Our dealers keep asking for a glazing robot: a battery machine that one fitter walks behind, which picks up a pane by vacuum, drives it to the opening and holds it there while it's fixed. Their customers are small glazing firms and rental yards. It has to carry 800 kg with the arm drawn in, and drive with it, up a 1 in 8 site ramp too. It should still hold 150 kg with the glass 2.5 m ahead of the front tyres, and get a pane's centre 4 m up. The fitter must be able to tilt the glass from flat to past upright, spin it right round, and swing it 80 degrees to either side. Site rules ask for 1.3 against tipping at every rated load.

Empty, and with nothing taken off, it must go through an opening 1.25 m wide and 2.0 m high. Keep it under 2.3 t so it can go on a 3 t trailer, with proper lashing points. The vacuum side has to follow EN 13155 for building sites: twice the load, and the pane stays up if half the vacuum system fails. If the power dies with glass in the air, one person must be able to bring it down. It should charge overnight (10 hours) from a normal 230 V socket.

We'd build about 200 a year. I want parts and hours under 22,000 euros, or the dealers have no margin. Remember what we are: a plate, welding and machining shop that does its own hydraulics. The longest lathe takes 1,050 mm, and the press brake gives up above 6 mm plate.

# The design

## What 800 kg at arm's length asks

An 800 kg pane weighs 7.85 kN. Four cases size the machine:

- **Driving, pane upright, arm in.** The glass hangs 1.32 m ahead of the front axle: 10.4 kNm trying to tip the machine.
- **Lifting, boom level.** The glass is 3.09 m from the boom's pivot: 24 kNm plus the boom's own weight.
- **Full reach.** A small pane acts on the longest lever.
- **Pane swung sideways.** Its weight twists boom and head.

## Choices that set the layout

| Question | Chosen | Rejected, and why |
|---|---|---|
| Not tipping while driving | About 570 kg of steel at the rear: ten 40 mm plates of 48 kg, two faces of 23 kg, two blocks of 22 kg | Outriggers alone: the machine must drive with the pane. The steel gives 570 × 9.81 × 1.64 m = 9.2 kNm |
| 1.8 m of extension | Two stages of 900 mm | One stage: its rod would be 1,913 mm long, and the lathe takes 1,050. The 900 mm stages need 1,013 |
| Tilting the head by 139° | Cylinder and four links | Cylinder straight on a crank: with 300 mm of stroke its lever falls to 56 mm at both ends. With the boom lowest that asks 91 kN for the pane; the cylinder pulls 86 |
| Steering | One rear wheel on a hand tiller, 80° each way | Two steered wheels: they need a linkage. With one wheel the machine already turns about a point 1,865 / tan 80° = 330 mm from its centreline |

Four hand-swung legs with screw jacks steady the machine sideways while a pane is fixed. They stand 28 and 400 mm behind the front axle, so they add nothing against tipping forwards. Above 45° of boom the machine would depend on them, and a fitter can forget them. So the load limiter stops the boom at 45°, legs out or not, and no rated load counts on them. The lift cylinder could go on to 56°, but a pane's centre gets 4.35 m up without that.

## Boom and column

Two 12 mm plates run from the floor up to the boom's pivot and back over the rear wheel. Lift cylinder, pivot, counterweights and kingpin all hang on them, so the lift cylinder's push closes within them and stays out of the floor and sides.

The lift cylinder has a bore of 85 mm. At 210 bar it pushes 119 kN on a lever of 0.48 m with the boom level: 57 kNm against the pane's 24.

The outer boom is welded from flat 8 and 10 mm plates, since the brake can't fold them. A 200 × 120 × 8 tube slides in it, and a 160 × 80 × 6 tube in that. The inner tube is weakest over its front roller. With the second stage out and the boom at 41°, the pane hangs no further ahead of the axle than with the arm in, so the limiter still allows 800 kg: 7.85 kN × 1.84 m on 105 cm³ gives 138 MPa from the pane. S355 leaves room for the head's weight and for jolts. Each tube rests on a roller at the mouth and on shimmed nylon pads at its tail.

## Moving the glass

| Axis | Needed for the pane | Available |
|---|---|---|
| Tilt, worst place within the cylinders' reach: boom at 56°, though the limiter stops it at 45°, head near its folded end, lever about 61 mm | 7.85 × 0.68 × sin 44° = 3.7 kNm, so 60 kN; about 73 with the head's own weight | 86 kN when moving slowly; at full flow the hoses lose 35 bar, so a tilt this heavy would go slower |
| Side turn, pane swung out | 7.85 kN × 0.33 m = 2.6 kNm | 40 Nm × 40 × 48/18, less 14% = 3.65 kNm |
| Rotation, upright pane | 7.85 Nm for each mm off centre | 180 Nm × 82/18, less 5% = 780 Nm, or 99 mm |
| Travel, 2.7 t up 1 in 8 | 3.3 kN, plus about 0.5 rolling | 2 × 620 Nm / 0.2 m = 6.2 kN for short spells |

The rotator's worm locks itself, and the side turn has a spring-applied brake. Every cylinder has a counterbalance valve on its barrel, so a burst supply hose doesn't drop the pane. Wheel brakes hold 2 × 450 / 0.2 + 32 / 0.16 = 4.7 kN.

## Holding the glass, and getting it down

Eight cups seal on 300 mm circles. At -65 kPa, where the alarm sounds, and with an assumed friction of 0.5 on dry glass, an upright pane is held by 8 × 0.0707 m² × 65 kPa × 0.5 = 18.4 kN, or 2.34 times its weight. Two separate circuits feed four cups each, and one alone still gives 1.17. Each has its own pump, tank and alarm switch. The grip is poorest about 27° short of upright, where the glass also pulls away from the cups: that divides both figures by √(1 + 0.5²) = 1.118, to 2.09 and 1.05. An alarm at -55 kPa would come too late, at 1.77 and 0.89. The pumps cut in at -70 kPa, before the alarm, and stop at -80.

A load limiter reads the lift's pressures and the boom's length and angle, and at the limit cuts off every hydraulic move except drawing in, or lowering with both stages in. Without power, a hand pump draws each stage in: 1.13 L at 20 cm³ a stroke is 57 strokes. Only then does a valve on the boom let the lift drain. Lowering an extended boom would otherwise carry the load further out.

## How each family is made at 200 a year

| Pieces | Material | Process, and what it asks |
|---|---|---|
| Column, floor, boom, wrist | S355 | Laser-cut and welded; pin holes finished in line afterwards, as welding pulls them |
| Sliding tubes, legs, cup frame | S355 hollow section | Sawn and drilled |
| Counterweights | S235 | Plasma-cut, the thin faces laser-cut; hung on two M20 rods, with two blocks welded in between the column plates |
| Pins | 42CrMo4 | Turned; screwed cap |
| Cylinder barrels, heads, rods | S355 | Sawn from tube and bar, turned and threaded; barrels honed, rods hard-chromed. The tilt's head is milled, as its trunnions are one piece with it |
| Glands, pistons | Ductile iron | Turned from cast bar |
| Lid and boxes | DC01, 2 mm | Laser-cut, folded or rolled, painted |
| Cup brackets, 3,200 a year | A380 | Die-cast with 2 to 3° draft; their number pays for a die |
| Slide pads | PA6 | Milled |

The cost aim decides the drive line: a complete transaxle rated for 3,000 kg is bought, not built. Power pack, valves, slewing ring, rotator and most of the electrics are catalogue parts too. We make our own cylinders because turning is our trade.

## Lines across moving joints

Each stage has its own hose loop, which rolls 450 mm while the stage moves 900. The vacuum lines and the rotator's lead cross the tilt and side-turn joints on their axes, so no pose stretches them. A rotary union passes the vacuum to the frame, which can then turn without end.

## Building and servicing it

Weldments are bored and painted first. Then come axle, rear fork, counterweights, lift cylinder and the units under the lid. Next are the outer boom, both stages, the head and cups, and last the boxes, legs and lid. The main pins run in graphite-plugged bushes without grease. Pads are shimmed as they wear, and six screws free the lid.

## Check against the brief

| Target | Verdict |
|---|---|
| 800 kg, arm in | Drives and cylinders: met, as above. Tipping: estimated at 1.51, to be tested. Sideways a centred pane can't tip it on level ground: swung out, its centre is 0.33 m off the middle, and the line between front and rear tyres at least 0.41 m |
| 150 kg at 2.5 m | Reach met, 2.9 m. Rated 200 kg there; tipping forwards estimated at 1.34, the lowest at any rated reach, to be tested |
| Pane centre 4 m up | Met: 1.30 + (4.20 + 0.14) × sin 45° - 0.02 = 4.35 m, with both stages out and the boom at 45° |
| Flat to past upright; all round; 80° sideways | Met with the boom up to 18° above level (31° past upright when level); higher up the glass no longer reaches flat, and if the buyer needs that, the tilt links must change. Endless; 90° |
| Ramp | Force met for short climbs; motor heat and stability on the slope to be tested, pane uphill |
| Opening 1.25 × 2.0 m | Met: 1.13 × 1.79 m, with the frame upright, its beam vertical and the boom 11° below level |
| Under 2.3 t, lashing points | About 1.9 t, to be weighed; four eyes |
| EN 13155 | Not shown yet. The sums above at -65 kPa, where the alarm sounds, give upright 2.34, and 1.17 on one circuit; 27° short of upright 2.09 and 1.05, which is 5% to spare on an assumed friction. Friction to be tested: below 0.48 the cups must grow. How long the tanks hold a pane without current is to be tested too. The pumps run more to stay ahead of this alarm, and whether they keep up is to be tested |
| Lowering without power | Provided for by one person; to be tested |
| Charging in 10 h | 120 Ah / 18 A = 6.7 h, about 8 with losses; to be tested |
| Lathe and brake | Met: longest barrel 1,036 mm, thickest fold 5 mm |
| 22,000 euros | Not costed; served by flat plate, stock tube and the bought drive line. Parts and hours must be priced before release |

Weak spots still open: a heavy upright pane must be gripped within 99 mm of its centre or the rotator won't lift it at its rated torque. The buyer must say if fitters can keep to that; if not, it needs a stronger rotator. The rear wheel is lightly loaded with a pane on, down to an estimated 1.1 kN; if it steers poorly in trials, counterweight must be added. The telescope's pins see about 350 MPa if a stage stalls at the 230 bar relief, so their 42CrMo4 must be ordered quenched and tempered, which yields at about 750. In the cold, the long thin hoses will slow tilt and side turn; by how much must be measured, and wider hose is the remedy.

design.py (build123d, millimetres) builds the pieces and their assembly, and ends with product, the parts list, where each made piece names the folder of its shop programs. Its other words: bodies: what moves as one, the first standing still; joins: how the copies of a body hold; joints: a tree, each at 0 in the pose drawn; stops: copies that meet at the end of a range; loops: pins that close a linkage; couples: gears, screws, belts and cables; rolls: how it runs on the floor; cables: drawn only; order: each copy with the way it comes from, and how far; show: about six seconds of the product at work; along: threaded on before the wire is fixed; carries: the load of its use; yearly: how many are made in a year; spec: the ratings, loads, sizes and flows of such a product; drives: what moves each axis; tools: tool points with their payload. Part 1 of 7:

FILE: design.py
"""Walk-behind glazing robot: 800 kg, two-stage telescopic boom, eight vacuum cups."""

from collections import namedtuple
from math import acos, asin, atan, atan2, cos, degrees, dist, hypot, pi, radians, sin, sqrt, tan

from build123d import *

# The origin is on the floor under the front axle; x runs to the rear. "Near" is -y, the operator's left.

# ---- Chassis
BODY_HALF, SIDE_T = 290, 10
FLOOR_Z, FLOOR_T = 160, 20
FLOOR_TOP = FLOOR_Z + FLOOR_T
INNER_HALF = BODY_HALF - SIDE_T
FRONT_X, REAR_X = 220, 1316  # ends of the floor
RAKE, BULKHEAD_T, BULKHEAD_L = 16, 12, 575
SIDE_TOE = [(1395, FLOOR_Z), (1475, 196), (1321, 196)]
HOSE_WINDOW, WINDOW_R, TRIM_T, TRIM_LIP = (505, 150, 120, 70), 25, 2, 6  # up the bulkhead, from the middle, wide, high
NOSE_X, NOSE_HALF, NOSE_T, NOSE_TOP, NOSE_NOTCH = -110, 238, 12, 290, 42
SHELF = (98, 76, 20)  # carries the axle's saddle
SPINE_HALF, SPINE_T, WEB_T = 70, 12, 8
SPINE_INNER = SPINE_HALF - SPINE_T
SPINE_END, SPINE_BOTTOM, SPINE_TOP, DECK_T = 1990, 380, 555, 10
PIVOT, COLUMN_R = (1770, 1300), 78
LIFT_FOOT = (1160, 225)
COLUMN_FRONT, COLUMN_REAR, KEEL_X = (1358, 420), (1640, SPINE_TOP), 1600
RIB = [(1240, 300), (1130, 300), (760, 200), (760, FLOOR_TOP)]
FRONT_WEB, REAR_WEB = ((1653, 1200), (1368, 432)), ((1641, 567), (1818, 1200))
BOSS_D, BOSS_BORE, THRUST_T = 80, 50, 3.5
WEIGHT_T, WEIGHT_COUNT, WEIGHT_FACE_T, WEIGHT_RECESS = 40, 5, 20, 56
WEIGHT = [(1325, 200, 15), (1527, 200), (1615, 358, 230), (SPINE_END, 358), (SPINE_END, 553), (1426, 553, 20)]
WEIGHT_RODS, ROD_SLEEVE_D = [(1615, 456), (1940, 456)], 34  # the sleeves take the rods' pull inside the spine
SPINE_WEIGHT, SPINE_WEIGHT_T = [(1425, 385, 10), (1805, 385, 10), (1805, 540, 10), (1425, 540, 10)], 50  # counterweight inside the spine
LASHING_EYE, LASHING_R, LASHING_HOLE, LASHING_Y, LASHING_T = (160, 385), 28, 24, 270, 15
REAR_EYE = (1240, FLOOR_Z - 32)  # two more under the floor, below the backbones

# ---- Lid
LID_T, LID_HALF, LID_TOP, LID_END, LID_NOSE = 2, 240, 743, 1465, -126
LID_CREST, LID_SLOPE, LID_R = 728, 26, 1600
BEVEL_DROP, BEVEL_FRONT, LIP_H, LID_HEM_Z = 45, 210, 38, 262
LID_SLOT = (1100, 128)  # starts at, wide
LID_SCREWS = [(255, 442), (1047, 673), (1420, 678)]

# ---- Wheels and steering
TYRE_R, TYRE_W, RIM_R, RIM_T, TREADS = 200, 100, 112, 8, 30
TRACKS = (310, 420)  # middles of the twin tyres
STUD_R, STUDS, SPIGOT_D = 70, 5, 94  # rim face 5 x M12 on 140, spigot 94
HUB_Y, HUB_L, HUB_NOSE, HUB_FLANGE = 295, 170, (72, 25), (170, 12)
SHAFT_D, SHAFT_FILLET, HUB_KEY = 45, 2.5, (70, 70)  # key: middle, length
SADDLE_Y, SADDLE_H, SADDLE_PITCH = 188, 37, 60
TRACTION_AT = (105, 66)  # motor's axis from the axle
KING_X, KING_D, KING_HOUSING_D, STEER_LOCK = 1865, 40, 100, 80
KEEL_Z = SPINE_BOTTOM - DECK_T
TAPER_BEARING, WHEEL_BEARING = (40, 68, 19), (35, 72, 17)  # 32008 and 6207
KING_SEAL, KING_SHIM, SEAL_SEAT, NIPPLE_Z = (50, 72, 8), (40, 50, 1), 10, 505  # a lip seal outside each bearing, and grease between them
CONE_Z = (KEEL_Z + SEAL_SEAT, SPINE_TOP - SEAL_SEAT - TAPER_BEARING[2])
REAR_R, REAR_W, REAR_RIM_R, REAR_DISC_Y, REAR_BOLT_R = 160, 100, 108, 26, 46
REAR_RIBS, REAR_RIB, SIDEWALL_R = 10, (38, 6, 56), 126  # a rib: long, thick, high
CROWN_Z, FORK_T, FORK_Y, FORK_HALF = 332, 20, 60, 70
PEG_D, PEG_L, PEG_R = 14, 16, 60  # steering stops
AXLE_HOUSING = (95, 68)  # across, long
BRAKE_D, BRAKE_L, BRAKE_SCREW_R, BRAKE_HUB_L, BRAKE_CAP_T, BRAKE_CAP_BOSS = 112, 38, 49, 45, 4, (76, 2)
BLOCK_Z, BLOCK = 612, (70, 58, 45)
KING_KEY, BRAKE_KEY = (BLOCK_Z - CROWN_Z + 22, 40), (REAR_DISC_Y + FORK_Y + 20, 28)  # middle, length
TILLER_PIVOT, TILLER_KNEE, TILLER_TOP = (1940, 722), (2049, 820), (2166, 1300)
TILLER_TUBE, TILLER_TAIL, TILLER_PEG, TILLER_FOLD, ARM_T = (40, 50, 3), 48, (12, 32), 50, 6
CRANK_HOLES = [(6, 38), (-8, 56)]
GRIP, GRIP_D = [(40, 212), (175, 212, 45), (165, 110, 60), (75, 40, 30), (20, 34)], 32
STRUT_FOOT, STRUT_TOP, STRUT_Y = (1925, 650), (2045, 775), 48  # gas strut

# ---- Legs
LEG, LEG_Z, LEG_END, JACK_X = (60, 60, 8), 185, 1175, 1135  # each jack is rated at 7 kN
LEG_ROOT, LEG_BEVEL = 70, 6  # solid from the pivot to the tube's butt weld
LEG_PIVOTS, LEG_SWINGS = [(310, 417), (400, 345)], (110, 90)  # outer, inner; swung out, every jack stands behind the front axle
LOCK_R, LOCK_D, LOCK_HOLE, LEG_GAP, LEG_PLATE_T = 40, 12, 13, 61, 12
LEG_STOP = 25  # along each leg, swung out
LEG_BACK = (270, 490, 100, 256, 20)  # x from, to; z from, to; thick
LEG_PLATE = [(300, BODY_HALF + LEG_BACK[4]), (460, BODY_HALF + LEG_BACK[4]), (460, 370, 30), (385, 477, 60), (248, 477, 30), (248, 405, 20), (300, 368, 30)]
LEG_BOLTS, BEAM_BOLTS = [(286, 241), (474, 241)], [(315, 122), (445, 122)]  # the lower pair screws into the beams
LEG_BEAM, LEG_KNEE = (30, 60), (52, 65)  # beams under the floor and knees on it carry the legs' moment
JACK_NUT, JACK_Z, JACK_L = (36, 70), 105, 250

# ---- Boom, in its own frame: origin on the pivot, x along it to the rear
BOOM_ANGLE = 15
BOOM_IN, BOOM_T, BOOM_BOTTOM, BOOM_TOP, BOOM_WEB_T, MOUTH = 74, 10, 83, 327, 8, -1630
BOOM_OUT = BOOM_IN + BOOM_T
LIFT_EYE, KNEE_R, DOUBLER = (-485, -5), 105, (200, 12)
BOOM_TAIL = [(150, 70), (174, 272), (113, BOOM_TOP)]
BOOM_BOTTOM_SPAN, TIE = (-1530, 135), (90, 25)
EAR = [(-530, 283, 0), (-275, 283, 0), (-275, 335, 0), (-285, 405, -60), (-432, 470, 55), (-535, 392, 0)]
LIFT_BAR, EAR_PIN = (-432, 470), (-500, 372)
MIDDLE, INNER, TUBE_Z = (120, 200, 8), (80, 160, 6), 205  # wide, high, wall; each seam lies in a side wall, between the pads
MIDDLE_SPAN, INNER_SPAN = (-1680, 90), (-2190, 60)
PAD, PAD_PITCH, PAD_FROM_END, PAD_THREAD, SHIM_T = (180, 40, 9.5), 120, 95, 8, 2  # with their shims the pads run 0.5 clear
PAD_INSERT, INSERT_FLANGE, INSERT_PLAY = (22, 6), (26, 1.5), 0.5  # across and high; two steel inserts take each pad's drag
ROLLER_D, ROLLER_L, OUTER_ROLLER, COLLAR_ROLLER = 50, 146, (-1568, 80), (-1740, 100)
OUTER_PLUGS, COLLAR_PLUG, GUIDE_BOSS = [(-1580, 160), (-1580, 246)], (-1798, 165), (56, 14)
TOP_PLUG = (-1540, 12)  # beside the second cylinder
PLUG_D, PLUG_PITCH, PLUG_LENGTHS, BOSS_SPIGOT = 24, 2, (38, 58), (40, 8)
COLLAR_T, COLLAR_Z, COLLAR_FRONT, BRIDGE_Z = 20, (80, 420), -1840, 299
COLLAR = [(MIDDLE_SPAN[0], 80), (MIDDLE_SPAN[0], 365), (-1745, 365), (COLLAR_FRONT, 315), (COLLAR_FRONT, 115), (-1779, 60), (-1700, 60)]
RAM_Y, RAM_Z, RAM_FLANGE, RAM_BOLTS, TELE_PIN = 38, EAR_PIN[1], (80, 20), 32, (-1923, EAR_PIN[1])
RAM_PILOT = (64, 4)  # the second cylinder's head is centred in the collar plate, and clamped to it by a loose flange
EYE_PLAY, EYE_FLOAT = 0.5, 10  # to each side, on the ear pin and on the cheek pin, along which the second rod's eye slides as the inner boom twists
TRAY_SPAN, TRAY_Z, TRAY_DEPTH, TRAY_T = (-1358, -250), (112, 206), 81, 3
TRAY_SCREWS = [(x, z) for x in (-1338, -270) for z in (126, 194)]
TIE_HOLES = [(-820, z) for z in (130, 192)]  # the hoses' fixed run is tied here
RAIL, RAIL_L, RAIL_FOOT = (30, 30, 3), 1100, (60, 55, 30)
NEAR_RAIL = (-1720, 370)  # front end of the middle boom's hose rail
FAR_RAIL, STUB_L = (-1912, 200), 90  # the inner boom's rail, and a stub on the collar above it
RAIL_Y, LOOM_R = BOOM_OUT + RAIL_FOOT[2] + RAIL[0] / 2, 25
HOSE_STRAP, NEAR_STRAPS, FAR_STRAPS = (16, 1), (-1450, -720, -676, -630), (-1800, -1260)  # wide, thick; along the boom
CLIP, TUBE_CLIP, HOSE_CLIP, CLIP_PAD = (15, 2, 7), 18, 25, (20, 10)  # wide, thick, from its loop to its screw; bores for three tubes and for two hoses
FAR_CLIP, NEAR_CLIP = (-2250, 188), (-1885, 365)  # their screws on the cheeks
RAIL_END_T, WIRE_Z = 5, 160  # a plate on the inner boom's rail draws the reel's wire, and presses the home valve when both stages are in
REEL_FOOT, REEL_D, REEL_REACH, HOME_VALVE, HOME_REACH = 7, 100, 70, (50, 56, 44), 45
TILT_PIN, LINK_PIN, TRUNNION, KNEE_PIN, WRIST_PIN = (-2400, 140), (-2120, 185), (-1896, 512), (-2303, 449), (-2513, 81)
CHEEK_REAR, CHEEK_BOTTOM, CHEEK_TOP, CHEEK_R, CHEEK_RIBS, CHEEK_RIB_T = -1852, 88, 430, 55, (-1875, -2010), 20
TRUNNION_EAR = [(-2125, 402, 0), (-1872, 402, 0), (-1843, 454, 0), (*TRUNNION, 56)]
TRUNNION_D, TRUNNION_RING_D, TRUNNION_LUG, TRUNNION_DISC, TRUNNION_BOLT_R = 35, 130, 44, (100, 18), 36
TRUNNION_SHOULDER, TRUNNION_END = BOOM_OUT - TRUNNION_DISC[1] - 0.5, BOOM_OUT - 1
DOWEL, DOWEL_HOLE, DOWEL_SPOTS = (12, 28), 11.98, (45, 225)  # two in each ear carry the tilt cylinder's force; angles on the bolt circle
KNEE_L = dist(LINK_PIN, KNEE_PIN)
LINK_T, LINK_Y, BOW_T, BOW_Y, BOW_W, BOW_R, LINK_BRACE = 15, 55, 25, 27, 62, 340, (40, 200)

# ---- Wrist, in its own frame: origin on the tilt pin, z away from the pane
HEAD_ANGLE = 8
WRIST_DECK, WRIST_DECK_Z, WRIST_HALF = (280, 140, 15), -110, 70
SWING_Z, LUG_R, LUG_T, LUGS_X = -360, 105, 20, (-93, 39)
SWING_SHIM, MESH_GUARD = (50, 62, 1.8), (56, 132, 6)  # guard: from the middle, high, thick
GUSSET, GUSSET_T, GUSSET_Y = [(LUGS_X[1] + LUG_T, -290), (80, -290), (135, -130), (135, WRIST_DECK_Z), (LUGS_X[1] + LUG_T, WRIST_DECK_Z)], 12, 24
DECK_CLIP, LUG_CLIP = -15, (76, -235)  # screws of the tubes' clips on the far side
MODULE, SWING_MODULE, PINION_TEETH, SWING_TEETH, RING_TEETH, BACKLASH = 4, 5, 18, 48, 82, 0.2
ROOT_FILLET = [(0, 0.2), (0.11, 0.43), (0.35, 0.57)]  # of a pinion, in modules: above the root, from the gap's middle
SWING_DRIVE_Z = SWING_Z + SWING_MODULE * (PINION_TEETH + SWING_TEETH) / 2
SWING_SPIGOT_D, SWING_HEX, ROTATOR_SPIGOT_D, ROTATOR_HEX = 104, 41, 82, 30
SWING_DRIVE_BOLTS = [(y, SWING_DRIVE_Z + z) for y in (-52, 52) for z in (-56, 56)]
YOKE_R, YOKE_X, SWING_GEAR_T, SWING_BOLT_R, SWING_PINION_T, PINION_T = 115, (-68, 14), 60, 88, 58, 32  # the gear has 2 of room between the yokes
YOKE_CLAMPS = [(0, -80), (0, 80)]  # holes that hold a yoke plate or the rear lug on the mill
HUB_X, HUB_Z, HUB_T, HUB_R, LOBE_R, LOBE_ANGLE = 18, -512, 20, 190, 62, -39
GUARD_H, GUARD_T, HOSE_HOLE = 50, 3, (60, 30)
INCLINOMETER_AT, INCLINOMETER_SCREWS = (-20, 150), [(-36, 0), (36, 0)]
UNION_D, UNION_H, UNION_SCREWS, UNION_PEG, UNION_PILOT = 56, 30, [(0, -36), (0, 36)], (-20, 8), 20  # rotary union inside the slewing ring
RING_H, RING_STEP, RING_BORE, RING_RACE, RING_BOLT_R = 40, 5, 180, 250, (107, 143)  # slewing ring
RING_SEAT = 2  # it is centred in a recess of the hub plate, and centres the frame plate by a spigot
RING_TOP = HUB_Z + RING_SEAT
ROTATOR_BOLTS, MANIFOLD_PLATE, MANIFOLD_X, MANIFOLD_Y = 36, (100, 92, 6), 170, 90
FRAME_PLATE, BEAM, BEAM_L = (330, 13), (80, 80, 5), 1420
FRAME_Z = RING_TOP - RING_STEP - RING_H - FRAME_PLATE[1]
ARM_Z = FRAME_Z - BEAM[1] / 2
SOCKET, SOCKET_L, ARM, ARM_SPAN, ARM_BOLT_X = (70, 70, 4), 150, (60, 60, 3), (45, 560), 155
SOCKET_SCREWS = [(178, -19), (178, 19)]
BEAM_HOLES = (-375, 0, 375)  # the vacuum feeds run inside the beam, under the pinion's guard
ARM_SLEEVE_D = 16  # takes a cross bolt's pull
ARM_PLAY = (SOCKET[0] - 2 * SOCKET[2] - ARM[0]) / 2
DISTRIBUTOR, DISTRIBUTOR_Y, DISTRIBUTOR_SCREWS = (60, 70, 24), 450, [(0, -20), (0, 20)]
CUP_X, CUP_ROWS = 395, (-670, -225, 225, 670)
CUP_PLATE, CUP_LIP_D, CUP_H, COCK_Y, COCK_H = (264, 20), 320, 40, 88, 38
CUP_FACING, CUP_RIB, CUP_RIBS, CUP_CHANNEL = 3, (8, 7), (20, 46, 72, 104, 124), 6  # ribs that the pane bears on: wide, high; their radii
CUP_SCREWS, SHOULDER, CUP_SEAT_D = [(x, y) for x in (-35, 35) for y in (-53, 53)], (10, 16, 13), 17  # shoulder screws: across, long, thread's length
CUP_WASHER = (8.4, 16, 1.6)
BRACKET_HALF, BRACKET_FOOT, BRACKET_TOP, BRACKET_WALL, BRACKET_RIM, BRACKET_DEPTH, DRAFT = 88, -38, 28, 4, 13, 34, 2
CUP_TOP = ARM_Z + BRACKET_FOOT + 4.5 - SHOULDER[1] - CUP_WASHER[2]
SPRING_D, SPRING_WIRE = 14, 1.6

Bore = namedtuple("Bore", "bore outside rod piston screw head pitch eye_l eye_r eye_t")
LARGE = Bore(bore=85, outside=100, rod=45, piston=55, screw=20, head=110, pitch=2, eye_l=75, eye_r=38, eye_t=50)
SMALL = Bore(bore=50, outside=60, rod=30, piston=45, screw=16, head=70, pitch=1.5, eye_l=70, eye_r=27, eye_t=30)
CAP_T, CAP_STOP, ROD_SOCKET, GLAND_NOSE, GLAND_SPIGOT, GLAND_FLANGE, GLAND_NECK = 20, 24, 12, 47, 20, 8, 16
HEAD_LAP, HEAD_L, HEAD_RELIEF, WRENCH_HOLE = 22, 20, 6, (6, 6, 12)  # a head is a cap nut on the barrel; holes for a hook wrench: across, deep, height
HEAD_THREAD_L = HEAD_LAP + GLAND_FLANGE - HEAD_RELIEF
EYE_COLLAR = (60, 20)
ROD_BEVEL = 12  # groove for the seam between the tilt's rod and its eye, under the collar
SEAL_W, SEAL_H, PORT_D, PORT_BOSS, PORT_STUB, PORT_FROM_ENDS = 7, 4, 12, (26, 18), 8.5, (16, 62)
ROD_RING = (2.5, 1.9, 3.4)  # O-ring between rod and piston: cord, its groove's depth and width
BARREL_MOUTH, LEAD_IN = (1, 69), (1.5, 4)  # a barrel is 1 wider all round until past its port; lead-ins for the seals: deep, long
GLAND_RING, BACKUP_T, GUIDE_RING = 3, 1.4, (1.5, 9.7, 6)  # O-ring's cord, its back-up ring; piston's guide rings: thick, wide, from its ends
HOLDING_VALVE, HOLDING_PITCH, UPPER_PORTS = (30, 62, 32), 21, 48
LIFT_STROKE, TELE_STROKE, TILT_STROKE = 550, 900, 300
LIFT_OUT, TILT_OUT = 240, 288  # how far the rods stand out
OIL_BAR, RELIEF_BAR = 210, 230

# ---- Boxes on the column, and what the lid hides
BOX_X, BOX_Z, BOX_DEPTH, BOX_T, BOX_LIP = (1492, 1796), (770, 1072), 160, 2, 22
BOX_MOUNTS = [(1560, 810), (1670, 810)]
VALVE_BOLTS, VALVE_Z, VALVE_PORT_Y, FERRULE_L = [(1612, 945), (1692, 945)], (880, 1010), (90, 122), 22
SELECTOR, SELECTOR_AT, SELECTOR_SCREWS = (70, 80, 50), (150, 880), [(-20, 0), (20, 0)]
LEVER_X, LEVER_Y, LEVER_Z, LEVER_THROW, LEVER_L, JOYSTICK_X = (1592, 1632, 1672, 1712), 160, 1032, 12, 150, 1540
PANEL_D = 22  # panel devices to IEC 60947-5-1
TOP_DEVICES, REAR_DEVICES, EARTH_Y = (1557, 1606, 1648, 1690, 1740), (1015, 935, 862, 802), 105
LOWERING_AT = (202, 797)
DUMP_AT, DUMP_CAVITY = (1555, 915), (20, 22)  # in the valve bank's inlet section
HAND_PUMP_AT, MOUNT_PAD, MOUNT_BOLTS, MOUNT_FOOT = (1000, 470), (110, 40, 12), [(-41, 0), (41, 0)], 5  # on the far side
GASKET_T, GASKET_FITTED, ENTRY, ENTRY_AT = 3, 2, (204, 64), (1620, 138)  # the electric box is sealed
ENTRY_HOLES, LEAD_D, MAINS_D = [(22 * k, y) for y in (-20, 20) for k in range(-4, 5)], 6, 9  # the last takes the mains lead
BOARD, BOARDS_AT, BOARD_HOLES, STANDOFF_L = (100, 80, 1.6), [(1575, 990), (1690, 990)], [(x, y) for x in (-45, 45) for y in (-35, 35)], 12
BATTERY, BATTERY_X, STRAP = (176, 410, 225), (433, 609), (80, 3, 40)
TERMINAL_X, TERMINAL_Y = range(-30, 31, 10), -33
CHARGER, CHARGER_Z, CHARGER_FOOT = (62, 230, 140), 290, 6
CHARGER_SCREWS = [(y, CHARGER_Z + z) for y in (-126, 126) for z in (-50, 50)]
FRONT_CABLE_HOLE = (190, 350, 60)
PACK_AT, PACK_BOLTS = (985, -175), (-41, 41)
CONTROLLER_AT, CONTACTOR_AT, FUSE_AT, FUSE_BOX_AT = (1150, 175), (940, 175), (820, 175), (750, 175)
LIMITER_AT, DRIVER_AT, FUSE_WAYS = (1005, 175), (876, 175), [(x, y) for y in (30, 10, -10, -30) for x in (14, -14)]
LIMITER_WAYS = [(x, y) for y in range(32, -33, -16) for x in (14, -14)]
CONTROLLER_SCREWS, SMALL_SCREWS = [(x, y) for x in (-95, 95) for y in (-65, 65)], [(0, -50), (0, 50)]
TANK, TANK_L, TANK_AT, TANK_BOLTS, TANK_PAD_T = (120, 120, 4), 310, (1177, 461), (-41, 41), 12
TANK_PORTS, PUMP_SCREWS = [(x, 34) for x in (-110, -40, 40)], [(-78, -22), (78, -22)]
SIDE_PORT = (22, 0, 25)  # of a release valve, on the cups' side

# ---- Pins: diameter, grip. Caps: across, thick, screw
PINS = {
    "Pivot pin": (40, 2 * (BOOM_OUT + DOUBLER[1])), "Boom pin": (40, 2 * BOOM_OUT), "Foot pin": (40, 2 * SPINE_HALF),
    "Swing pin": (50, LUGS_X[1] + LUG_T - LUGS_X[0]), "Link pin": (35, 2 * (LINK_Y + LINK_T)), "Roller pin": (25, 2 * BOOM_OUT),
    "Ear pin": (35, 2 * (BOOM_OUT + BOOM_T)), "Cheek pin": (35, 2 * BOOM_OUT),  # 350 MPa with a stage stalled at the relief's pressure
    "Leg pin": (30, LEG_GAP + 2 * LEG_PLATE_T), "Tiller pin": (16, BLOCK[1] + 2 * ARM_T),
}
LARGE_CAP, MEDIUM_CAP, SMALL_CAP = (57, 8, 10), (42, 6, 8), (28, 5, 6)
SEAT_PRESS, AXLE_PRESS, BUSH_PRESS = 0.03, 0.01, 0.05  # of a taper bearing's ring, of a ball bearing on its axle (k5), of a bush
CONE_PLAY, DOWEL_OVER = 0.02, 0.015  # of the upper cone on the kingpin (g6); of a dowel over its size (m6)
PIN_PLAY, END_PLAY, LEG_END_PLAY, PIN_HEAD_T = 0.06, 1, 0.4, 5
KEEPER, KEEPER_GAP = (30, 10), 0.3  # a block beside the flat on a pin's head keeps the pin from turning in its plates
KEEPERS = {  # the plate that each is welded to
    "Pivot pin 1": "Doubler 2", "Boom pin 1": "Boom side 2", "Roller pin 1": "Boom side 2", "Roller pin 2": "Collar side 2", "Boom pin 2": "Cheek 2", "Boom pin 3": "Cheek 2",
    "Cheek pin 1": "Cheek 2", "Link pin 1": "Straight link 2", "Link pin 2": "Wrist ear 2", "Swing pin 1": "Front lug", "Foot pin 1": "Backbone 2",
}

# ---- Standard parts
PITCH = {3: 0.5, 4: 0.7, 5: 0.8, 6: 1, 8: 1.25, 10: 1.5, 12: 1.75, 16: 2, 20: 2.5}
CLEAR = {3: 3.4, 5: 5.5, 6: 6.6, 8: 9, 10: 11, 12: 13.5, 16: 17.5, 20: 22}
FLATS = {6: 10, 8: 13, 10: 16, 12: 18, 16: 24, 20: 30}
HEX_HEAD, NUT_H = {8: 5.3, 10: 6.4, 12: 7.5, 16: 10}, {6: 5.2, 8: 6.8, 10: 8.4, 20: 18}
SOCKET_HEAD, KEY_FLATS = {3: 5.5, 5: 8.5, 6: 10, 8: 13, 10: 16, 12: 18, 16: 24, 20: 30}, {3: 2.5, 5: 4, 6: 5, 8: 6, 10: 8, 12: 10, 16: 14, 20: 17}
KEYS = {30: (8, 7, 4), 40: (12, 8, 5), 45: (14, 9, 5.5)}  # DIN 6885 by shaft: wide, high, depth in the shaft
SCREWS = {
    "Saddle bolt": ("ISO4017", 12, 40), "Wheel bolt": ("ISO4017", 12, 20), "Brake screw": ("ISO4762", 6, 55),
    "Strut screw": ("ISO7380", 6, 25), "Head bolt": ("ISO7380", 8, 60), "Bracket bolt": ("ISO4017", 10, 30), "Beam bolt": ("ISO4017", 16, 50), "Handwheel screw": ("ISO7380", 6, 12),
    "Large cap screw": ("ISO10642", 10, 25), "Medium cap screw": ("ISO10642", 8, 20), "Small cap screw": ("ISO10642", 6, 16),
    "Lid screw": ("ISO7380", 8, 12), "Strap bolt": ("ISO4017", 8, 16), "Unit screw": ("ISO4762", 6, 16), "Pack bolt": ("ISO4017", 10, 35),
    "Tank bolt": ("ISO4017", 10, 20), "Box screw": ("ISO4762", 8, 12), "Valve screw": ("ISO4762", 8, 80), "Cover screw": ("ISO7380", 6, 10),
    "Board screw": ("ISO4762", 3, 6), "Pad screw": ("ISO10642", PAD_THREAD, 16), "Tray screw": ("ISO4762", 6, 90),
    "Large piston screw": ("ISO4762", 20, 50), "Small piston screw": ("ISO4762", 16, 40), "Rod bolt": ("ISO4017", 16, 45),
    "Ram screw": ("ISO4762", 8, 70), "Trunnion screw": ("ISO7380", 10, 25), "Drive screw": ("ISO4762", 10, 35),
    "Gear screw": ("ISO10642", 12, 45), "Inner ring screw": ("ISO4762", 12, 55), "Outer ring screw": ("ISO4762", 12, 35),
    "Rotator screw": ("ISO4762", 8, 25), "Manifold screw": ("ISO4762", 6, 16), "Arm bolt": ("ISO4017", 10, 80), "Clamp screw": ("ISO4762", 10, 80),
    "Distributor screw": ("ISO4762", 5, 30), "Mount bolt": ("ISO4017", 8, 16), "Clip screw": ("ISO4762", 6, 10), "Socket screw": ("ISO7380", 6, 8),
}
BUSHES = {  # ISO 4379, bronze with graphite plugs, so no pin needs grease: bore, outside, length, flange across and thick
    "Boss bush": (40, 50, 40, 62, THRUST_T), "Yoke bush": (50, 60, 25, 68, 3), "Link bush": (40, 50, 15, 62, THRUST_T),
    "Eye bush": (40, 50, 50, 0, 0), "Knee bush": (35, 39, 50, 0, 0), "Bow bush": (35, 39, BOW_T, 43, 2), "Trunnion bush": (TRUNNION_D, 39, 18, 0, 0),
    "Roller bush": (25, 30, 30, 0, 0), "Tiller bush": (16, 20, 10, 26, 3.5),
}

X, Y, Z = Vector(1, 0, 0), Vector(0, 1, 0), Vector(0, 0, 1)
BOTH = (-1, 1)  # near, far
UP, DOWN = (Align.CENTER, Align.CENTER, Align.MIN), (Align.CENTER, Align.CENTER, Align.MAX)


# ======== Sketches and features that many pieces share

def polar(r, angle, about=(0, 0)):
    return about[0] + r * cos(radians(angle)), about[1] + r * sin(radians(angle))


def circle_of(r, count, start=0):
    return [polar(r, start + 360 * k / count) for k in range(count)]


def square_of(half):
    return [(x, y) for x in (-half, half) for y in (-half, half)]


def heading(a, b):
    return degrees(atan2(b[1] - a[1], b[0] - a[0]))


def rounded(corners, closed=True):
    """Lines through corners (x, y), with an arc where a corner is (x, y, radius)."""
    points, runs = [Vector(*c[:2]) for c in corners], []
    for k, (corner, p) in enumerate(zip(corners, points)):
        if len(corner) < 3 or not corner[2]:
            runs.append([p])
            continue
        back, ahead = (points[k - 1] - p).normalized(), (points[(k + 1) % len(points)] - p).normalized()
        half, r = radians(back.get_angle(ahead)) / 2, corner[2]
        runs.append([p + back * (r / tan(half)), p + (back + ahead).normalized() * (r / sin(half) - r), p + ahead * (r / tan(half))])
    return chain(runs, closed)


def chain(runs, closed=True):
    """Points and three-point arcs, joined by lines."""
    edges = []
    for k, run in enumerate(runs):
        if len(run) == 3:
            edges.append(Edge.make_three_point_arc(*run))
        following = runs[(k + 1) % len(runs)][0]
        if (closed or k < len(runs) - 1) and (following - run[-1]).length > 1e-6:
            edges.append(Edge.make_line(run[-1], following))
    return Wire(edges)


def outline(corners):
    face = Face(rounded(corners))
    return face if face.normal_at().Z > 0 else -face


def belt(circles):
    """The face inside a line that runs anticlockwise round circles (x, y, r); r = 0 is a corner, a negative r a hollow."""
    normals = [heading(a, b) - degrees(acos((a[2] - b[2]) / dist(a[:2], b[:2]))) for a, b in zip(circles, circles[1:] + circles[:1])]
    runs = []
    for k, (x, y, r) in enumerate(circles):
        sweep = (normals[k] - normals[k - 1]) % 360 - (360 if r < 0 else 0)
        runs.append([Vector(*polar(r, normals[k - 1] + sweep * f, (x, y))) for f in ((0, 0.5, 1) if r else (0,))])
    return Face(chain(runs))


def rectangle(w, h, r=0):
    return outline([(-w / 2, -h / 2, r), (w / 2, -h / 2, r), (w / 2, h / 2, r), (-w / 2, h / 2, r)])


def span(x0, x1, half, r=0):
    return outline([(x0, -half, r), (x1, -half, r), (x1, half, r), (x0, half, r)])


def slot(length, width):
    return belt([(-(length - width) / 2, 0, width / 2), ((length - width) / 2, 0, width / 2)])


def hexagon(flats):
    return outline(circle_of(flats / sqrt(3), 6))


def hollow_section(w, h, wall):
    """Cold-formed tube to EN 10219."""
    return Face(rectangle(w, h, 2 * wall).outer_wire(), [rectangle(w - 2 * wall, h - 2 * wall, wall).outer_wire()])


def folded(corners, t):
    """The section of a sheet whose right-hand face runs through corners (x, y, radius of that face)."""
    points, other = [Vector(*c[:2]) for c in corners], []
    lefts = [Z.cross(b - a).normalized() for a, b in zip(points, points[1:])]
    for corner, p, before, after in zip(corners, points, lefts[:1] + lefts, lefts + lefts[-1:]):
        q = p + (before + after) * (t / (1 + before.dot(after)))
        other.append((q.X, q.Y, corner[2] + (t if before.cross(after).Z < 0 else -t)) if len(corner) > 2 else (q.X, q.Y))
    return outline(corners + other[::-1])


def turned(corners):
    """A half section (radius, z), to be revolved about z."""
    return Plane.XZ * outline(corners)


def sleeve_section(bore, outside, length, edge=0.5):
    r, big = bore / 2, outside / 2
    return turned([(r + edge, 0), (big - edge, 0), (big, edge), (big, length - edge), (big - edge, length), (r + edge, length), (r, length - edge), (r, edge)])


def blind_thread(d, depth, z, way):
    """Section points of a tapped hole, from its mouth at z to the drill's point on the axis."""
    core, drilled = (d - PITCH[d]) / 2, depth + 3 * PITCH[d]
    return [(d / 2, z), (d / 2, z + way * depth), (core, z + way * depth), (core, z + way * drilled), (0, z + way * (drilled + core / tan(radians(70))))]


def gear_face(teeth, module=MODULE):
    """Involute teeth, 20 degrees, with a tooth on +x."""
    pitch = module * teeth / 2
    base, tip, root = pitch * cos(radians(20)), pitch + module, pitch - 1.25 * module
    involute = lambda r: tan(acos(min(base / r, 1))) - acos(min(base / r, 1))
    half = lambda r: degrees((pi * module / 2 - BACKLASH) / (2 * pitch) + involute(pitch) - involute(r))
    start = max(base, root)
    radii, runs = (start, (start + tip) / 2, tip), []
    for k in range(teeth):
        flank = lambda r, hand: Vector(*polar(r, 360 * k / teeth + hand * half(r)))
        fillet_at = lambda up, wide, hand: Vector(*polar(root + up * module, (360 * k + hand * 180) / teeth - hand * degrees(wide * module / (root + up * module))))
        foot = lambda hand: [fillet_at(*spot, hand) for spot in ROOT_FILLET] if base > root else [flank(root, hand)]
        runs += [foot(-1), [flank(r, -1) for r in radii], [flank(r, 1) for r in radii[::-1]], foot(1)[::-1]]
    return Face(chain(runs))


def countersink(d):
    """Its mouth, for a screw to ISO 10642."""
    return round(2.24 * d, 2)


def holes(d, spots, plane=Plane.XY):
    """Holes right through the piece, square to the plane."""
    with Locations(*[plane.location * Pos(*spot) for spot in spots]):
        Cylinder(d / 2, 3000, mode=Mode.SUBTRACT)


def sunk(d, depth, places):
    """Flat-bottomed holes, each from its place down that place's z."""
    with Locations(*places):
        Cylinder(d / 2, depth, align=DOWN, mode=Mode.SUBTRACT)


def post(d, length, *places):
    with Locations(*places):
        Cylinder(d / 2, length, align=UP)


def block(size, *places, mode=Mode.ADD):
    with Locations(*places):
        Box(*size, align=UP, mode=mode)


def cut_through(face):
    extrude(face, amount=1500, both=True, mode=Mode.SUBTRACT)


def keyway(shaft):
    """Through a hub, toward +x."""
    w, h, depth = KEYS[shaft]
    cut_through(span(0, shaft / 2 + h - depth + 0.3, w / 2))


def keyseat(shaft, z, length):
    """In a shaft along z, toward +x."""
    w, h, depth = KEYS[shaft]
    extrude(key_plane(shaft, z) * slot(length, w), amount=h, mode=Mode.SUBTRACT)


def key_plane(shaft, z):
    return Plane((shaft / 2 - KEYS[shaft][2], 0, z), x_dir=Z, z_dir=X)


def aim(point, way, x_dir=None):
    """A place whose z points that way."""
    return Plane(Vector(point), z_dir=way, x_dir=x_dir or (X if abs(Vector(way).normalized().X) < 0.9 else Y)).location


def side(y):
    """For a plate drawn in side view: it lies from y toward the near side."""
    return aim((0, y, 0), -Y)


def pair(inner, t):
    """For two like plates drawn in side view, near and far."""
    return [side(-inner), side(inner + t)]


def across(x):
    """For a plate drawn in end view: it lies from x toward the rear."""
    return aim((x, 0, 0), X)


def along(a, b):
    """x runs from a toward b in side view."""
    return Pos(a[0], 0, a[1]) * Rot(0, -heading(a, b), 0)


def outward(spots, y, hands=BOTH):
    """Places at spots in side view, y from the middle, that face outward."""
    return [aim((x, hand * y, z), hand * Y, -hand * X) for hand in hands for x, z in spots]


def on(frame, places):
    return [frame * (place if isinstance(place, Location) else Pos(*place)) for place in places]


def each(frames, places):
    return [place for frame in frames for place in on(frame, places)]


# ======== Worked-out sizes and frames

BOOM = Pos(PIVOT[0], 0, PIVOT[1]) * Rot(0, BOOM_ANGLE, 0)
WRIST = BOOM * Pos(TILT_PIN[0], 0, TILT_PIN[1]) * Rot(0, HEAD_ANGLE - BOOM_ANGLE, 0)
HUB = WRIST * Pos(HUB_X, 0, 0)
BOW_IN_WRIST = polar(dist(TILT_PIN, WRIST_PIN), heading(TILT_PIN, WRIST_PIN) + HEAD_ANGLE - BOOM_ANGLE)
LIFT_TOP = polar(hypot(*LIFT_EYE), heading((0, 0), LIFT_EYE) - BOOM_ANGLE, PIVOT)
PINION_AT = polar(MODULE * (PINION_TEETH + RING_TEETH) / 2, LOBE_ANGLE)
TILLER_BEND = (heading(TILLER_KNEE, TILLER_TOP) - heading(TILLER_PIVOT, TILLER_KNEE)) / 2
TILLER_STOP = polar(-TILLER_PEG[1], heading(TILLER_PIVOT, TILLER_KNEE), TILLER_PIVOT)
BEVEL_WAY = (BEVEL_DROP * sin(radians(LID_SLOPE / 2)), -BEVEL_DROP * cos(radians(LID_SLOPE / 2)))
VALVE_PORT_X = (LEVER_X[0] - 40, *LEVER_X, LEVER_X[-1] + 40)  # pump and return, the spools, two more to tank
BOX_W, BOX_H = BOX_X[1] - BOX_X[0], BOX_Z[1] - BOX_Z[0]
BOX_MIDDLE = (sum(BOX_X) / 2, sum(BOX_Z) / 2)
COVER_SCREWS = [(x * (BOX_W / 2 - 13), z * (BOX_H / 2 - 18)) for x in BOTH for z in (-1, 0, 1)]


def barrel_length(size, stroke):
    return CAP_STOP + size.piston + stroke + GLAND_NOSE + GLAND_SPIGOT


LIFT_L, TILT_L, TELE_L = barrel_length(LARGE, LIFT_STROKE), barrel_length(LARGE, TILT_STROKE), barrel_length(SMALL, TELE_STROKE)
RAM_SEAT = HEAD_L - RAM_PILOT[1]  # from the barrel's end to the collar plate
TRUNNION_AT = TILT_L + (HEAD_L - HEAD_LAP) / 2
# A cylinder's frame: origin where the barrel starts, z toward the rod, ports toward +x
LIFT = along(LIFT_FOOT, LIFT_TOP) * aim((LARGE.eye_l + CAP_T, 0, 0), X, Z)
TILT = BOOM * along(TRUNNION, KNEE_PIN) * aim((-TRUNNION_AT, 0, 0), X, -Z)
RAM_1 = BOOM * aim((EAR_PIN[0] - SMALL.eye_l - CAP_T, RAM_Y, RAM_Z), -X, Z)
RAM_2_X = MIDDLE_SPAN[0] + COLLAR_T + TELE_L + RAM_SEAT
RAM_2 = BOOM * aim((RAM_2_X, -RAM_Y, RAM_Z), -X, Z)
# Where each rod ends, in its cylinder's frame
LIFT_ROD_END = dist(LIFT_FOOT, LIFT_TOP) - 2 * LARGE.eye_l - CAP_T
TILT_ROD_END = TRUNNION_AT + dist(TRUNNION, KNEE_PIN) - LARGE.eye_l
RAM_ROD_END = EAR_PIN[0] - SMALL.eye_l - CAP_T - MIDDLE_SPAN[0] - COLLAR_T
LONG_EYE_L = RAM_2_X - TELE_PIN[0] - RAM_ROD_END  # the second rod is no longer than the first, which just fits the lathe


def rod_length(size, end, out):
    return round(end - out - CAP_STOP - size.piston + ROD_SOCKET)


LIFT_ROD_L, TILT_ROD_L = rod_length(LARGE, LIFT_ROD_END, LIFT_OUT), rod_length(LARGE, TILT_ROD_END, TILT_OUT)
RAM_ROD_L = rod_length(SMALL, RAM_ROD_END, 0)


def lid_z(x):
    """The lid's underside, on its slope."""
    return LID_TOP - (LID_CREST - x) * tan(radians(LID_SLOPE))


def rake_x(z):
    """The bulkhead's rear face."""
    return REAR_X + (z - FLOOR_TOP) * tan(radians(RAKE))


def lid_edge(x0, x1, shift=(0, 0)):
    return [(x0 + shift[0], lid_z(x0) + shift[1]), (LID_CREST + shift[0], LID_TOP + shift[1], LID_R), (x1 + shift[0], LID_TOP + shift[1])]


SIDE_EDGE = lid_edge(BEVEL_FRONT, LID_END, (FRONT_X - BEVEL_FRONT, -BEVEL_DROP - 5))


# ======== Chassis

def make_floor():
    with BuildPart() as part:
        extrude(span(FRONT_X, REAR_X, INNER_HALF), amount=FLOOR_T)
        holes(8, strap_bolts())
        holes(CLEAR[10], [(PACK_AT[0] + x, PACK_AT[1]) for x in PACK_BOLTS])
        holes(6, floor_unit_screws())
    return part.part


def strap_bolts():
    reach = BATTERY[0] / 2 + STRAP[2] * 0.6
    return [(BATTERY_X[0] - reach, 0), (BATTERY_X[1] + reach, 0)]


def floor_unit_screws():
    units = [(CONTROLLER_AT, CONTROLLER_SCREWS), *[(at, SMALL_SCREWS) for at in (CONTACTOR_AT, FUSE_AT, FUSE_BOX_AT, LIMITER_AT, DRIVER_AT)]]
    return [(at[0] + x, at[1] + y) for at, spots in units for x, y in spots]


def make_side():
    top = SIDE_EDGE[2][1]
    with BuildPart() as part:
        extrude(outline([(FRONT_X, FLOOR_Z), *SIDE_TOE, (rake_x(top), top), SIDE_EDGE[1], SIDE_EDGE[0]]), amount=SIDE_T)
        holes(8, LID_SCREWS)
        holes(10, LEG_BOLTS)
        holes(CLEAR[10], [(TANK_AT[0] + x, TANK_AT[1]) for x in TANK_BOLTS])
    return part.part


def make_front_wall():
    shoulder, top = round(SIDE_EDGE[0][1]), round(lid_z(FRONT_X)) - 4
    with BuildPart() as part:
        extrude(outline([(-INNER_HALF, FLOOR_TOP), (INNER_HALF, FLOOR_TOP), (INNER_HALF, shoulder + 8), (LID_HALF - 4, top), (4 - LID_HALF, top), (-INNER_HALF, shoulder + 8)]), amount=SIDE_T)
        holes(6, CHARGER_SCREWS)
        holes(FRONT_CABLE_HOLE[2], [FRONT_CABLE_HOLE[:2]])
    return part.part


def make_bulkhead():
    """One wing, between column and side; x runs up it."""
    up, out, w, h = HOSE_WINDOW
    with BuildPart() as part:
        extrude(outline([(0, SPINE_HALF), (BULKHEAD_L, SPINE_HALF), (BULKHEAD_L, LID_HALF - 4), (BULKHEAD_L - 40, INNER_HALF), (0, INNER_HALF)]), amount=BULKHEAD_T)
        cut_through(Pos(up, out) * rectangle(h, w, WINDOW_R))
    return part.part


def make_window_trim():
    """A rubber channel round the window's edge."""
    _, _, w, h = HOSE_WINDOW
    window = lambda more: rectangle(h + 2 * more, w + 2 * more, WINDOW_R + more)
    with BuildPart() as part:
        extrude(window(0), amount=BULKHEAD_T)
        extrude([Pos(0, 0, z) * window(TRIM_LIP) for z in (-TRIM_T, BULKHEAD_T)], amount=TRIM_T)
        cut_through(window(-TRIM_T))
    return part.part


def grommet(hole, wall):
    bore, r, lip = hole / 2 - TRIM_T, hole / 2, hole / 2 + TRIM_LIP / 2
    with BuildPart() as part:
        revolve(turned([(bore, -TRIM_T), (lip, -TRIM_T), (lip, 0), (r, 0), (r, wall), (lip, wall), (lip, wall + TRIM_T), (bore, wall + TRIM_T)]), Axis.Z)
    return part.part


def make_wall_grommet():
    return grommet(FRONT_CABLE_HOLE[2], SIDE_T)


def make_hub_grommet():
    return grommet(HOSE_HOLE[1], HUB_T - RING_SEAT)


def make_nose_plate():
    with BuildPart() as part:
        extrude(outline([(NOSE_X, FLOOR_Z), (FRONT_X, FLOOR_Z), (FRONT_X, round(SIDE_EDGE[0][1])), (NOSE_X, NOSE_TOP)]), amount=NOSE_T)
        cut_through(belt([(0, 0, NOSE_NOTCH), (0, TYRE_R - 6, NOSE_NOTCH)]))
    return part.part


def make_bumper():
    with BuildPart() as part:
        extrude(rectangle(2 * NOSE_HALF, NOSE_TOP - FLOOR_Z, 5), amount=NOSE_T)
    return part.part


def make_axle_shelf():
    with BuildPart() as part:
        extrude(rectangle(*SHELF[:2]), amount=SHELF[2])
        holes(CLEAR[12], [(x * SADDLE_PITCH / 2, 0) for x in BOTH])
    return part.part


def make_backbone():
    """Floor rib, column and rear spine in one plate."""
    corners = [(REAR_X, FLOOR_TOP), (KEEL_X, SPINE_BOTTOM), (SPINE_END, SPINE_BOTTOM), (SPINE_END, SPINE_TOP), COLUMN_REAR]
    with BuildPart() as part:
        extrude(belt([*[(*c, 0) for c in corners], (*PIVOT, COLUMN_R), *[(*c, 0) for c in (COLUMN_FRONT, *RIB)]]), amount=SPINE_T)
        holes(BOSS_D + 0.4, [PIVOT])
        holes(PINS["Foot pin"][0], [LIFT_FOOT])
        holes(CLEAR[20], WEIGHT_RODS)
        holes(8, BOX_MOUNTS + VALVE_BOLTS)
    return part.part


def web(length, hole=None):
    with BuildPart() as part:
        extrude(span(0, round(length), SPINE_INNER), amount=WEB_T)
        if hole:
            holes(14, [(hole, 0)])
    return part.part


def make_front_web():
    return web(dist(*FRONT_WEB))


def make_rear_web():
    return web(dist(*REAR_WEB))


def make_spine_end():
    return web(SPINE_TOP - DECK_T - SPINE_BOTTOM, NIPPLE_Z - SPINE_BOTTOM)


def make_deck():
    with BuildPart() as part:
        extrude(span(COLUMN_REAR[0], SPINE_END, SPINE_INNER), amount=DECK_T)
        holes(KING_HOUSING_D + 0.4, [(KING_X, 0)])
    return part.part


def make_keel():
    with BuildPart() as part:
        extrude(span(KEEL_X, SPINE_END, SPINE_HALF - 1), amount=DECK_T)
        holes(KING_HOUSING_D + 0.4, [(KING_X, 0)])
    return part.part


def sleeve(bore, outside, length):
    with BuildPart() as part:
        revolve(sleeve_section(bore, outside, length), Axis.Z)
    return part.part


def make_pivot_boss():
    return sleeve(BOSS_BORE, BOSS_D, 2 * SPINE_HALF)


def make_foot_boss():
    return sleeve(40, 70, SPINE_INNER - LARGE.eye_t / 2 - 0.5)


KING_BORES = [(KING_SEAL[1], SEAL_SEAT), (TAPER_BEARING[1] - SEAT_PRESS, SEAL_SEAT + TAPER_BEARING[2])]
AXLE_BORES = [WHEEL_BEARING[1:]]


def bearing_housing(bores, outside, length, stock=0):
    """At each end, seats (across, deep) with their lead-ins step down to a shoulder. They are turned smaller by stock, and bored after welding."""
    end, start = [], 0
    for d, depth in bores:
        end += [(d / 2 + 1, start), ((d - stock) / 2, start + 1 + stock / 2), ((d - stock) / 2, depth)]
        start = depth
    end += [(round(bores[-1][0]) / 2 - 4, start)]
    with BuildPart() as part:
        revolve(turned([(outside / 2, 0), (outside / 2, length), *[(r, length - z) for r, z in end], *end[::-1]]), Axis.Z)
    return part.part


def make_kingpin_housing():
    with BuildPart() as part:
        add(bearing_housing(KING_BORES, KING_HOUSING_D, SPINE_TOP - KEEL_Z))
        sunk(8, KING_HOUSING_D / 2, [aim((KING_HOUSING_D / 2, 0, NIPPLE_Z - KEEL_Z), X)])
    return part.part


def make_grease_nipple():
    """DIN 71412 on an extension, which reaches out through the spine's end; z = 0 lies on the housing."""
    length = SPINE_END - KING_X - KING_HOUSING_D / 2 + 1
    with BuildPart() as part:
        revolve(turned([(1, -7), (4, -7), (4, 0), (5, 0), (5, length + 6), (2.3, length + 6), (2.3, length + 10), (3.25, length + 12), (2, length + 15), (1, length + 15)]), Axis.Z)
        extrude(Pos(0, 0, length) * (hexagon(11) - Face(Wire.make_circle(4))), amount=6)
    return part.part


def bar(d, length):
    with BuildPart() as part:
        Cylinder(d / 2, length, align=UP)
    return part.part


def make_stop_peg():
    return bar(PEG_D, PEG_L)


def make_battery_stop():
    with BuildPart() as part:
        Box(2 * BATTERY[0] - 40, 20, 20, align=UP)
    return part.part


def make_rod_sleeve():
    return spacer(CLEAR[20], ROD_SLEEVE_D, 2 * SPINE_INNER)


def weight(t, hole):
    with BuildPart() as part:
        extrude(outline(WEIGHT), amount=t)
        holes(hole, WEIGHT_RODS)
    return part.part


def make_weight_plate():
    return weight(WEIGHT_T, CLEAR[20])


def make_weight_face():
    return weight(WEIGHT_FACE_T, WEIGHT_RECESS)


def make_spine_weight():
    with BuildPart() as part:
        extrude(outline(SPINE_WEIGHT), amount=SPINE_WEIGHT_T)
        holes(ROD_SLEEVE_D + 30, WEIGHT_RODS[:1])
    return part.part


def make_lashing_eye():
    with BuildPart() as part:
        extrude(belt([(*LASHING_EYE, LASHING_R), (FRONT_X, LASHING_EYE[1] - 75, 0), (FRONT_X, LASHING_EYE[1] + 30, 0)]), amount=LASHING_T)
        holes(LASHING_HOLE, [LASHING_EYE])
    return part.part

def make_rear_eye():
    with BuildPart() as part:
        extrude(belt([(*REAR_EYE, LASHING_R), (REAR_EYE[0] + 50, FLOOR_Z, 0), (REAR_EYE[0] - 50, FLOOR_Z, 0)]), amount=LASHING_T)
        holes(LASHING_HOLE, [REAR_EYE])
    return part.part


def make_mount_pad():
    with BuildPart() as part:
        extrude(rectangle(*MOUNT_PAD[:2], 6), amount=MOUNT_PAD[2])
        holes(8, MOUNT_BOLTS)
    return part.part


# ======== Lid

def make_lid_top():
    section = folded([(LID_NOSE, LID_HEM_Z), (LID_NOSE, lid_z(LID_NOSE), LID_T), (LID_CREST, LID_TOP, LID_R), (LID_END, LID_TOP)], LID_T)
    start, width = LID_SLOT
    with BuildPart() as part:
        extrude(Plane.XZ * section, amount=LID_HALF, both=True)
        cut_through(belt([(start + width / 2, 0, width / 2), (LID_END + width, 0, width / 2)]))
    return part.part


def lid_bevel(hand):
    """A strip rolled about the line of its fall, so that both its edges follow the lid's curve."""
    fall = Vector(BEVEL_WAY[0], hand * (BODY_HALF - LID_HALF), BEVEL_WAY[1])
    edge = [Vector(c[0], hand * LID_HALF, c[1]) for c in lid_edge(BEVEL_FRONT, LID_END - BEVEL_WAY[0])]
    plane = Plane(edge[1], x_dir=(*polar(1, LID_SLOPE / 2)[:1], 0, sin(radians(LID_SLOPE / 2))), z_dir=fall)
    front, _, rear = [plane.to_local_coords(p) for p in edge]
    turn, straight = abs(atan(rear.Y / rear.X)), LID_R * tan(radians(LID_SLOPE / 2))
    radius = straight * cos(radians(LID_SLOPE / 2)) / cos(turn) / tan(turn)
    section = plane.offset(-400) * rounded([(front.X, front.Y), (0, 0, radius), (rear.X, rear.Y)], closed=False)
    band = Solid.make_box(3000, BODY_HALF - LID_HALF, 3000, Plane((-500, min(hand * LID_HALF, hand * BODY_HALF), -500)))
    faces = [(Face.extrude(e, fall.normalized() * 800) & band).faces()[0] for e in section.edges()]
    with BuildPart() as part:
        add([Solid.thicken(face, LID_T if face.normal_at().Z > 0 else -LID_T) for face in faces])
    return part.part


def make_near_bevel():
    return lid_bevel(-1)


def make_far_bevel():
    return lid_bevel(1)


def make_lid_lip():
    top, bottom = [lid_edge(BEVEL_FRONT, LID_END - BEVEL_WAY[0], (BEVEL_WAY[0], BEVEL_WAY[1] - drop)) for drop in (0, LIP_H)]
    with BuildPart() as part:
        extrude(outline(bottom + top[::-1]), amount=LID_T)
        holes(CLEAR[8], LID_SCREWS)
    return part.part


def make_lid_cheek():
    end = BEVEL_FRONT - 2
    with BuildPart() as part:
        extrude(outline([(LID_NOSE, LID_HEM_Z), (end, LID_HEM_Z, 5), (end, lid_z(end)), (LID_NOSE, lid_z(LID_NOSE), LID_T)]), amount=LID_T)
    return part.part


# ======== Front wheels

def make_wheel_hub():
    r, bore, nose = SPIGOT_D / 2 - 0.05, SHAFT_D / 2, HUB_NOSE[0] / 2
    with BuildPart() as part:
        revolve(turned([(bore + SHAFT_FILLET, 0), (r - 1, 0), (r, 1), (r, HUB_L - HUB_NOSE[1] - 3), (r - 3, HUB_L - HUB_NOSE[1]), (nose, HUB_L - HUB_NOSE[1]), (nose, HUB_L - 2),
                        (nose - 2, HUB_L), (bore + 1, HUB_L), (bore + 1, HUB_L - 40), (bore, HUB_L - 40), (bore, SHAFT_FILLET)]), Axis.Z)
        keyway(SHAFT_D)
    return part.part


def make_hub_flange():
    with BuildPart() as part:
        Cylinder(HUB_FLANGE[0] / 2, HUB_FLANGE[1], align=UP)
        holes(SPIGOT_D + 0.2, [(0, 0)])
        holes(12, circle_of(STUD_R, STUDS))
    return part.part


def make_tyre():
    """Solid 4.00-8, with two rows of lugs."""
    w = TYRE_W / 2
    half = [(RIM_R, w - 8), (RIM_R + 14, w, 20), (TYRE_R - 20, w, 40), (TYRE_R, w - 9, 8), (TYRE_R, 3), (TYRE_R - 7, 2)]
    lug_gap = outline([(8, -2), (24, -2), (32, -12), (60, -12), (60, 2), (36, 2), (28, 9), (8, 7)])
    gaps = [Rot(0, 0, 360 * (k + (hand > 0) / 2) / TREADS) * aim((TYRE_R - 9, 0, 0), X, hand * Z) * lug_gap for hand in BOTH for k in range(TREADS)]
    with BuildPart() as part:
        revolve(turned(half + [(c[0], -c[1], *c[2:]) for c in half[::-1]]), Axis.Z)
        extrude(gaps, amount=12, mode=Mode.SUBTRACT)
    return part.part


def make_rim():
    w, t = TYRE_W / 2 - 8, RIM_T / 2
    half = [(SPIGOT_D / 2, t), (RIM_R - 16, t, 6), (RIM_R - 10, w - 4, 6), (RIM_R - 3, w), (RIM_R, w)]
    with BuildPart() as part:
        revolve(turned(half + [(c[0], -c[1], *c[2:]) for c in half[::-1]]), Axis.Z)
        holes(CLEAR[12], circle_of(STUD_R, STUDS))
        holes(26, circle_of(STUD_R + 4, STUDS, 180 / STUDS))
    return part.part


def make_transaxle():
    """Split gear case, differential and axle tubes; the origin is on the axle."""
    with BuildPart() as part:
        extrude(side(-50) * belt([(0, 0, 88), (*TRACTION_AT, 78)]), amount=90)
        extrude(side(-88) * belt([(0, 0, 97), (*TRACTION_AT, 87)]), amount=14)
        post(60, 2 * HUB_Y - 10, side(HUB_Y - 5))
        post(78, 44, *outward([(0, 0)], HUB_Y - 49))
        post(96, 14, side(-36), side(-135))
        block((94, 60, SADDLE_H), *[(0, hand * SADDLE_Y, 0) for hand in BOTH])
        sunk(12, 24, [Pos(*spot) for spot in saddle_spots()])
        sunk(SHAFT_D + 0.1, 130, outward([(0, 0)], HUB_Y - 5))
    return part.part


def saddle_spots():
    return [(x * SADDLE_PITCH / 2, hand * SADDLE_Y, SADDLE_H) for hand in BOTH for x in BOTH]


def make_half_shaft():
    r, end = SHAFT_D / 2, HUB_L - END_PLAY
    with BuildPart() as part:
        revolve(turned([(0, -134), (r, -134), (r, -4.5), (r + 6, -4.5), (r + 6, 0), (r, 0, SHAFT_FILLET), (r, end - 1), (r - 1, end), *blind_thread(10, 22, end, -1)]), Axis.Z)
        keyseat(SHAFT_D, *HUB_KEY)
    return part.part


def make_traction_motor():
    """With its brake and encoder; the flange is on z = 0."""
    with BuildPart() as part:
        revolve(turned([(0, 0), (75, 0), (75, 14), (71, 14), (71, 175), (75, 175), (75, 192, 5), (54, 192), (54, 240, 5), (26, 240), (26, 256, 3), (0, 256)]), Axis.Z)
        block((50, 30, 80), (0, 80, 70))
    return part.part
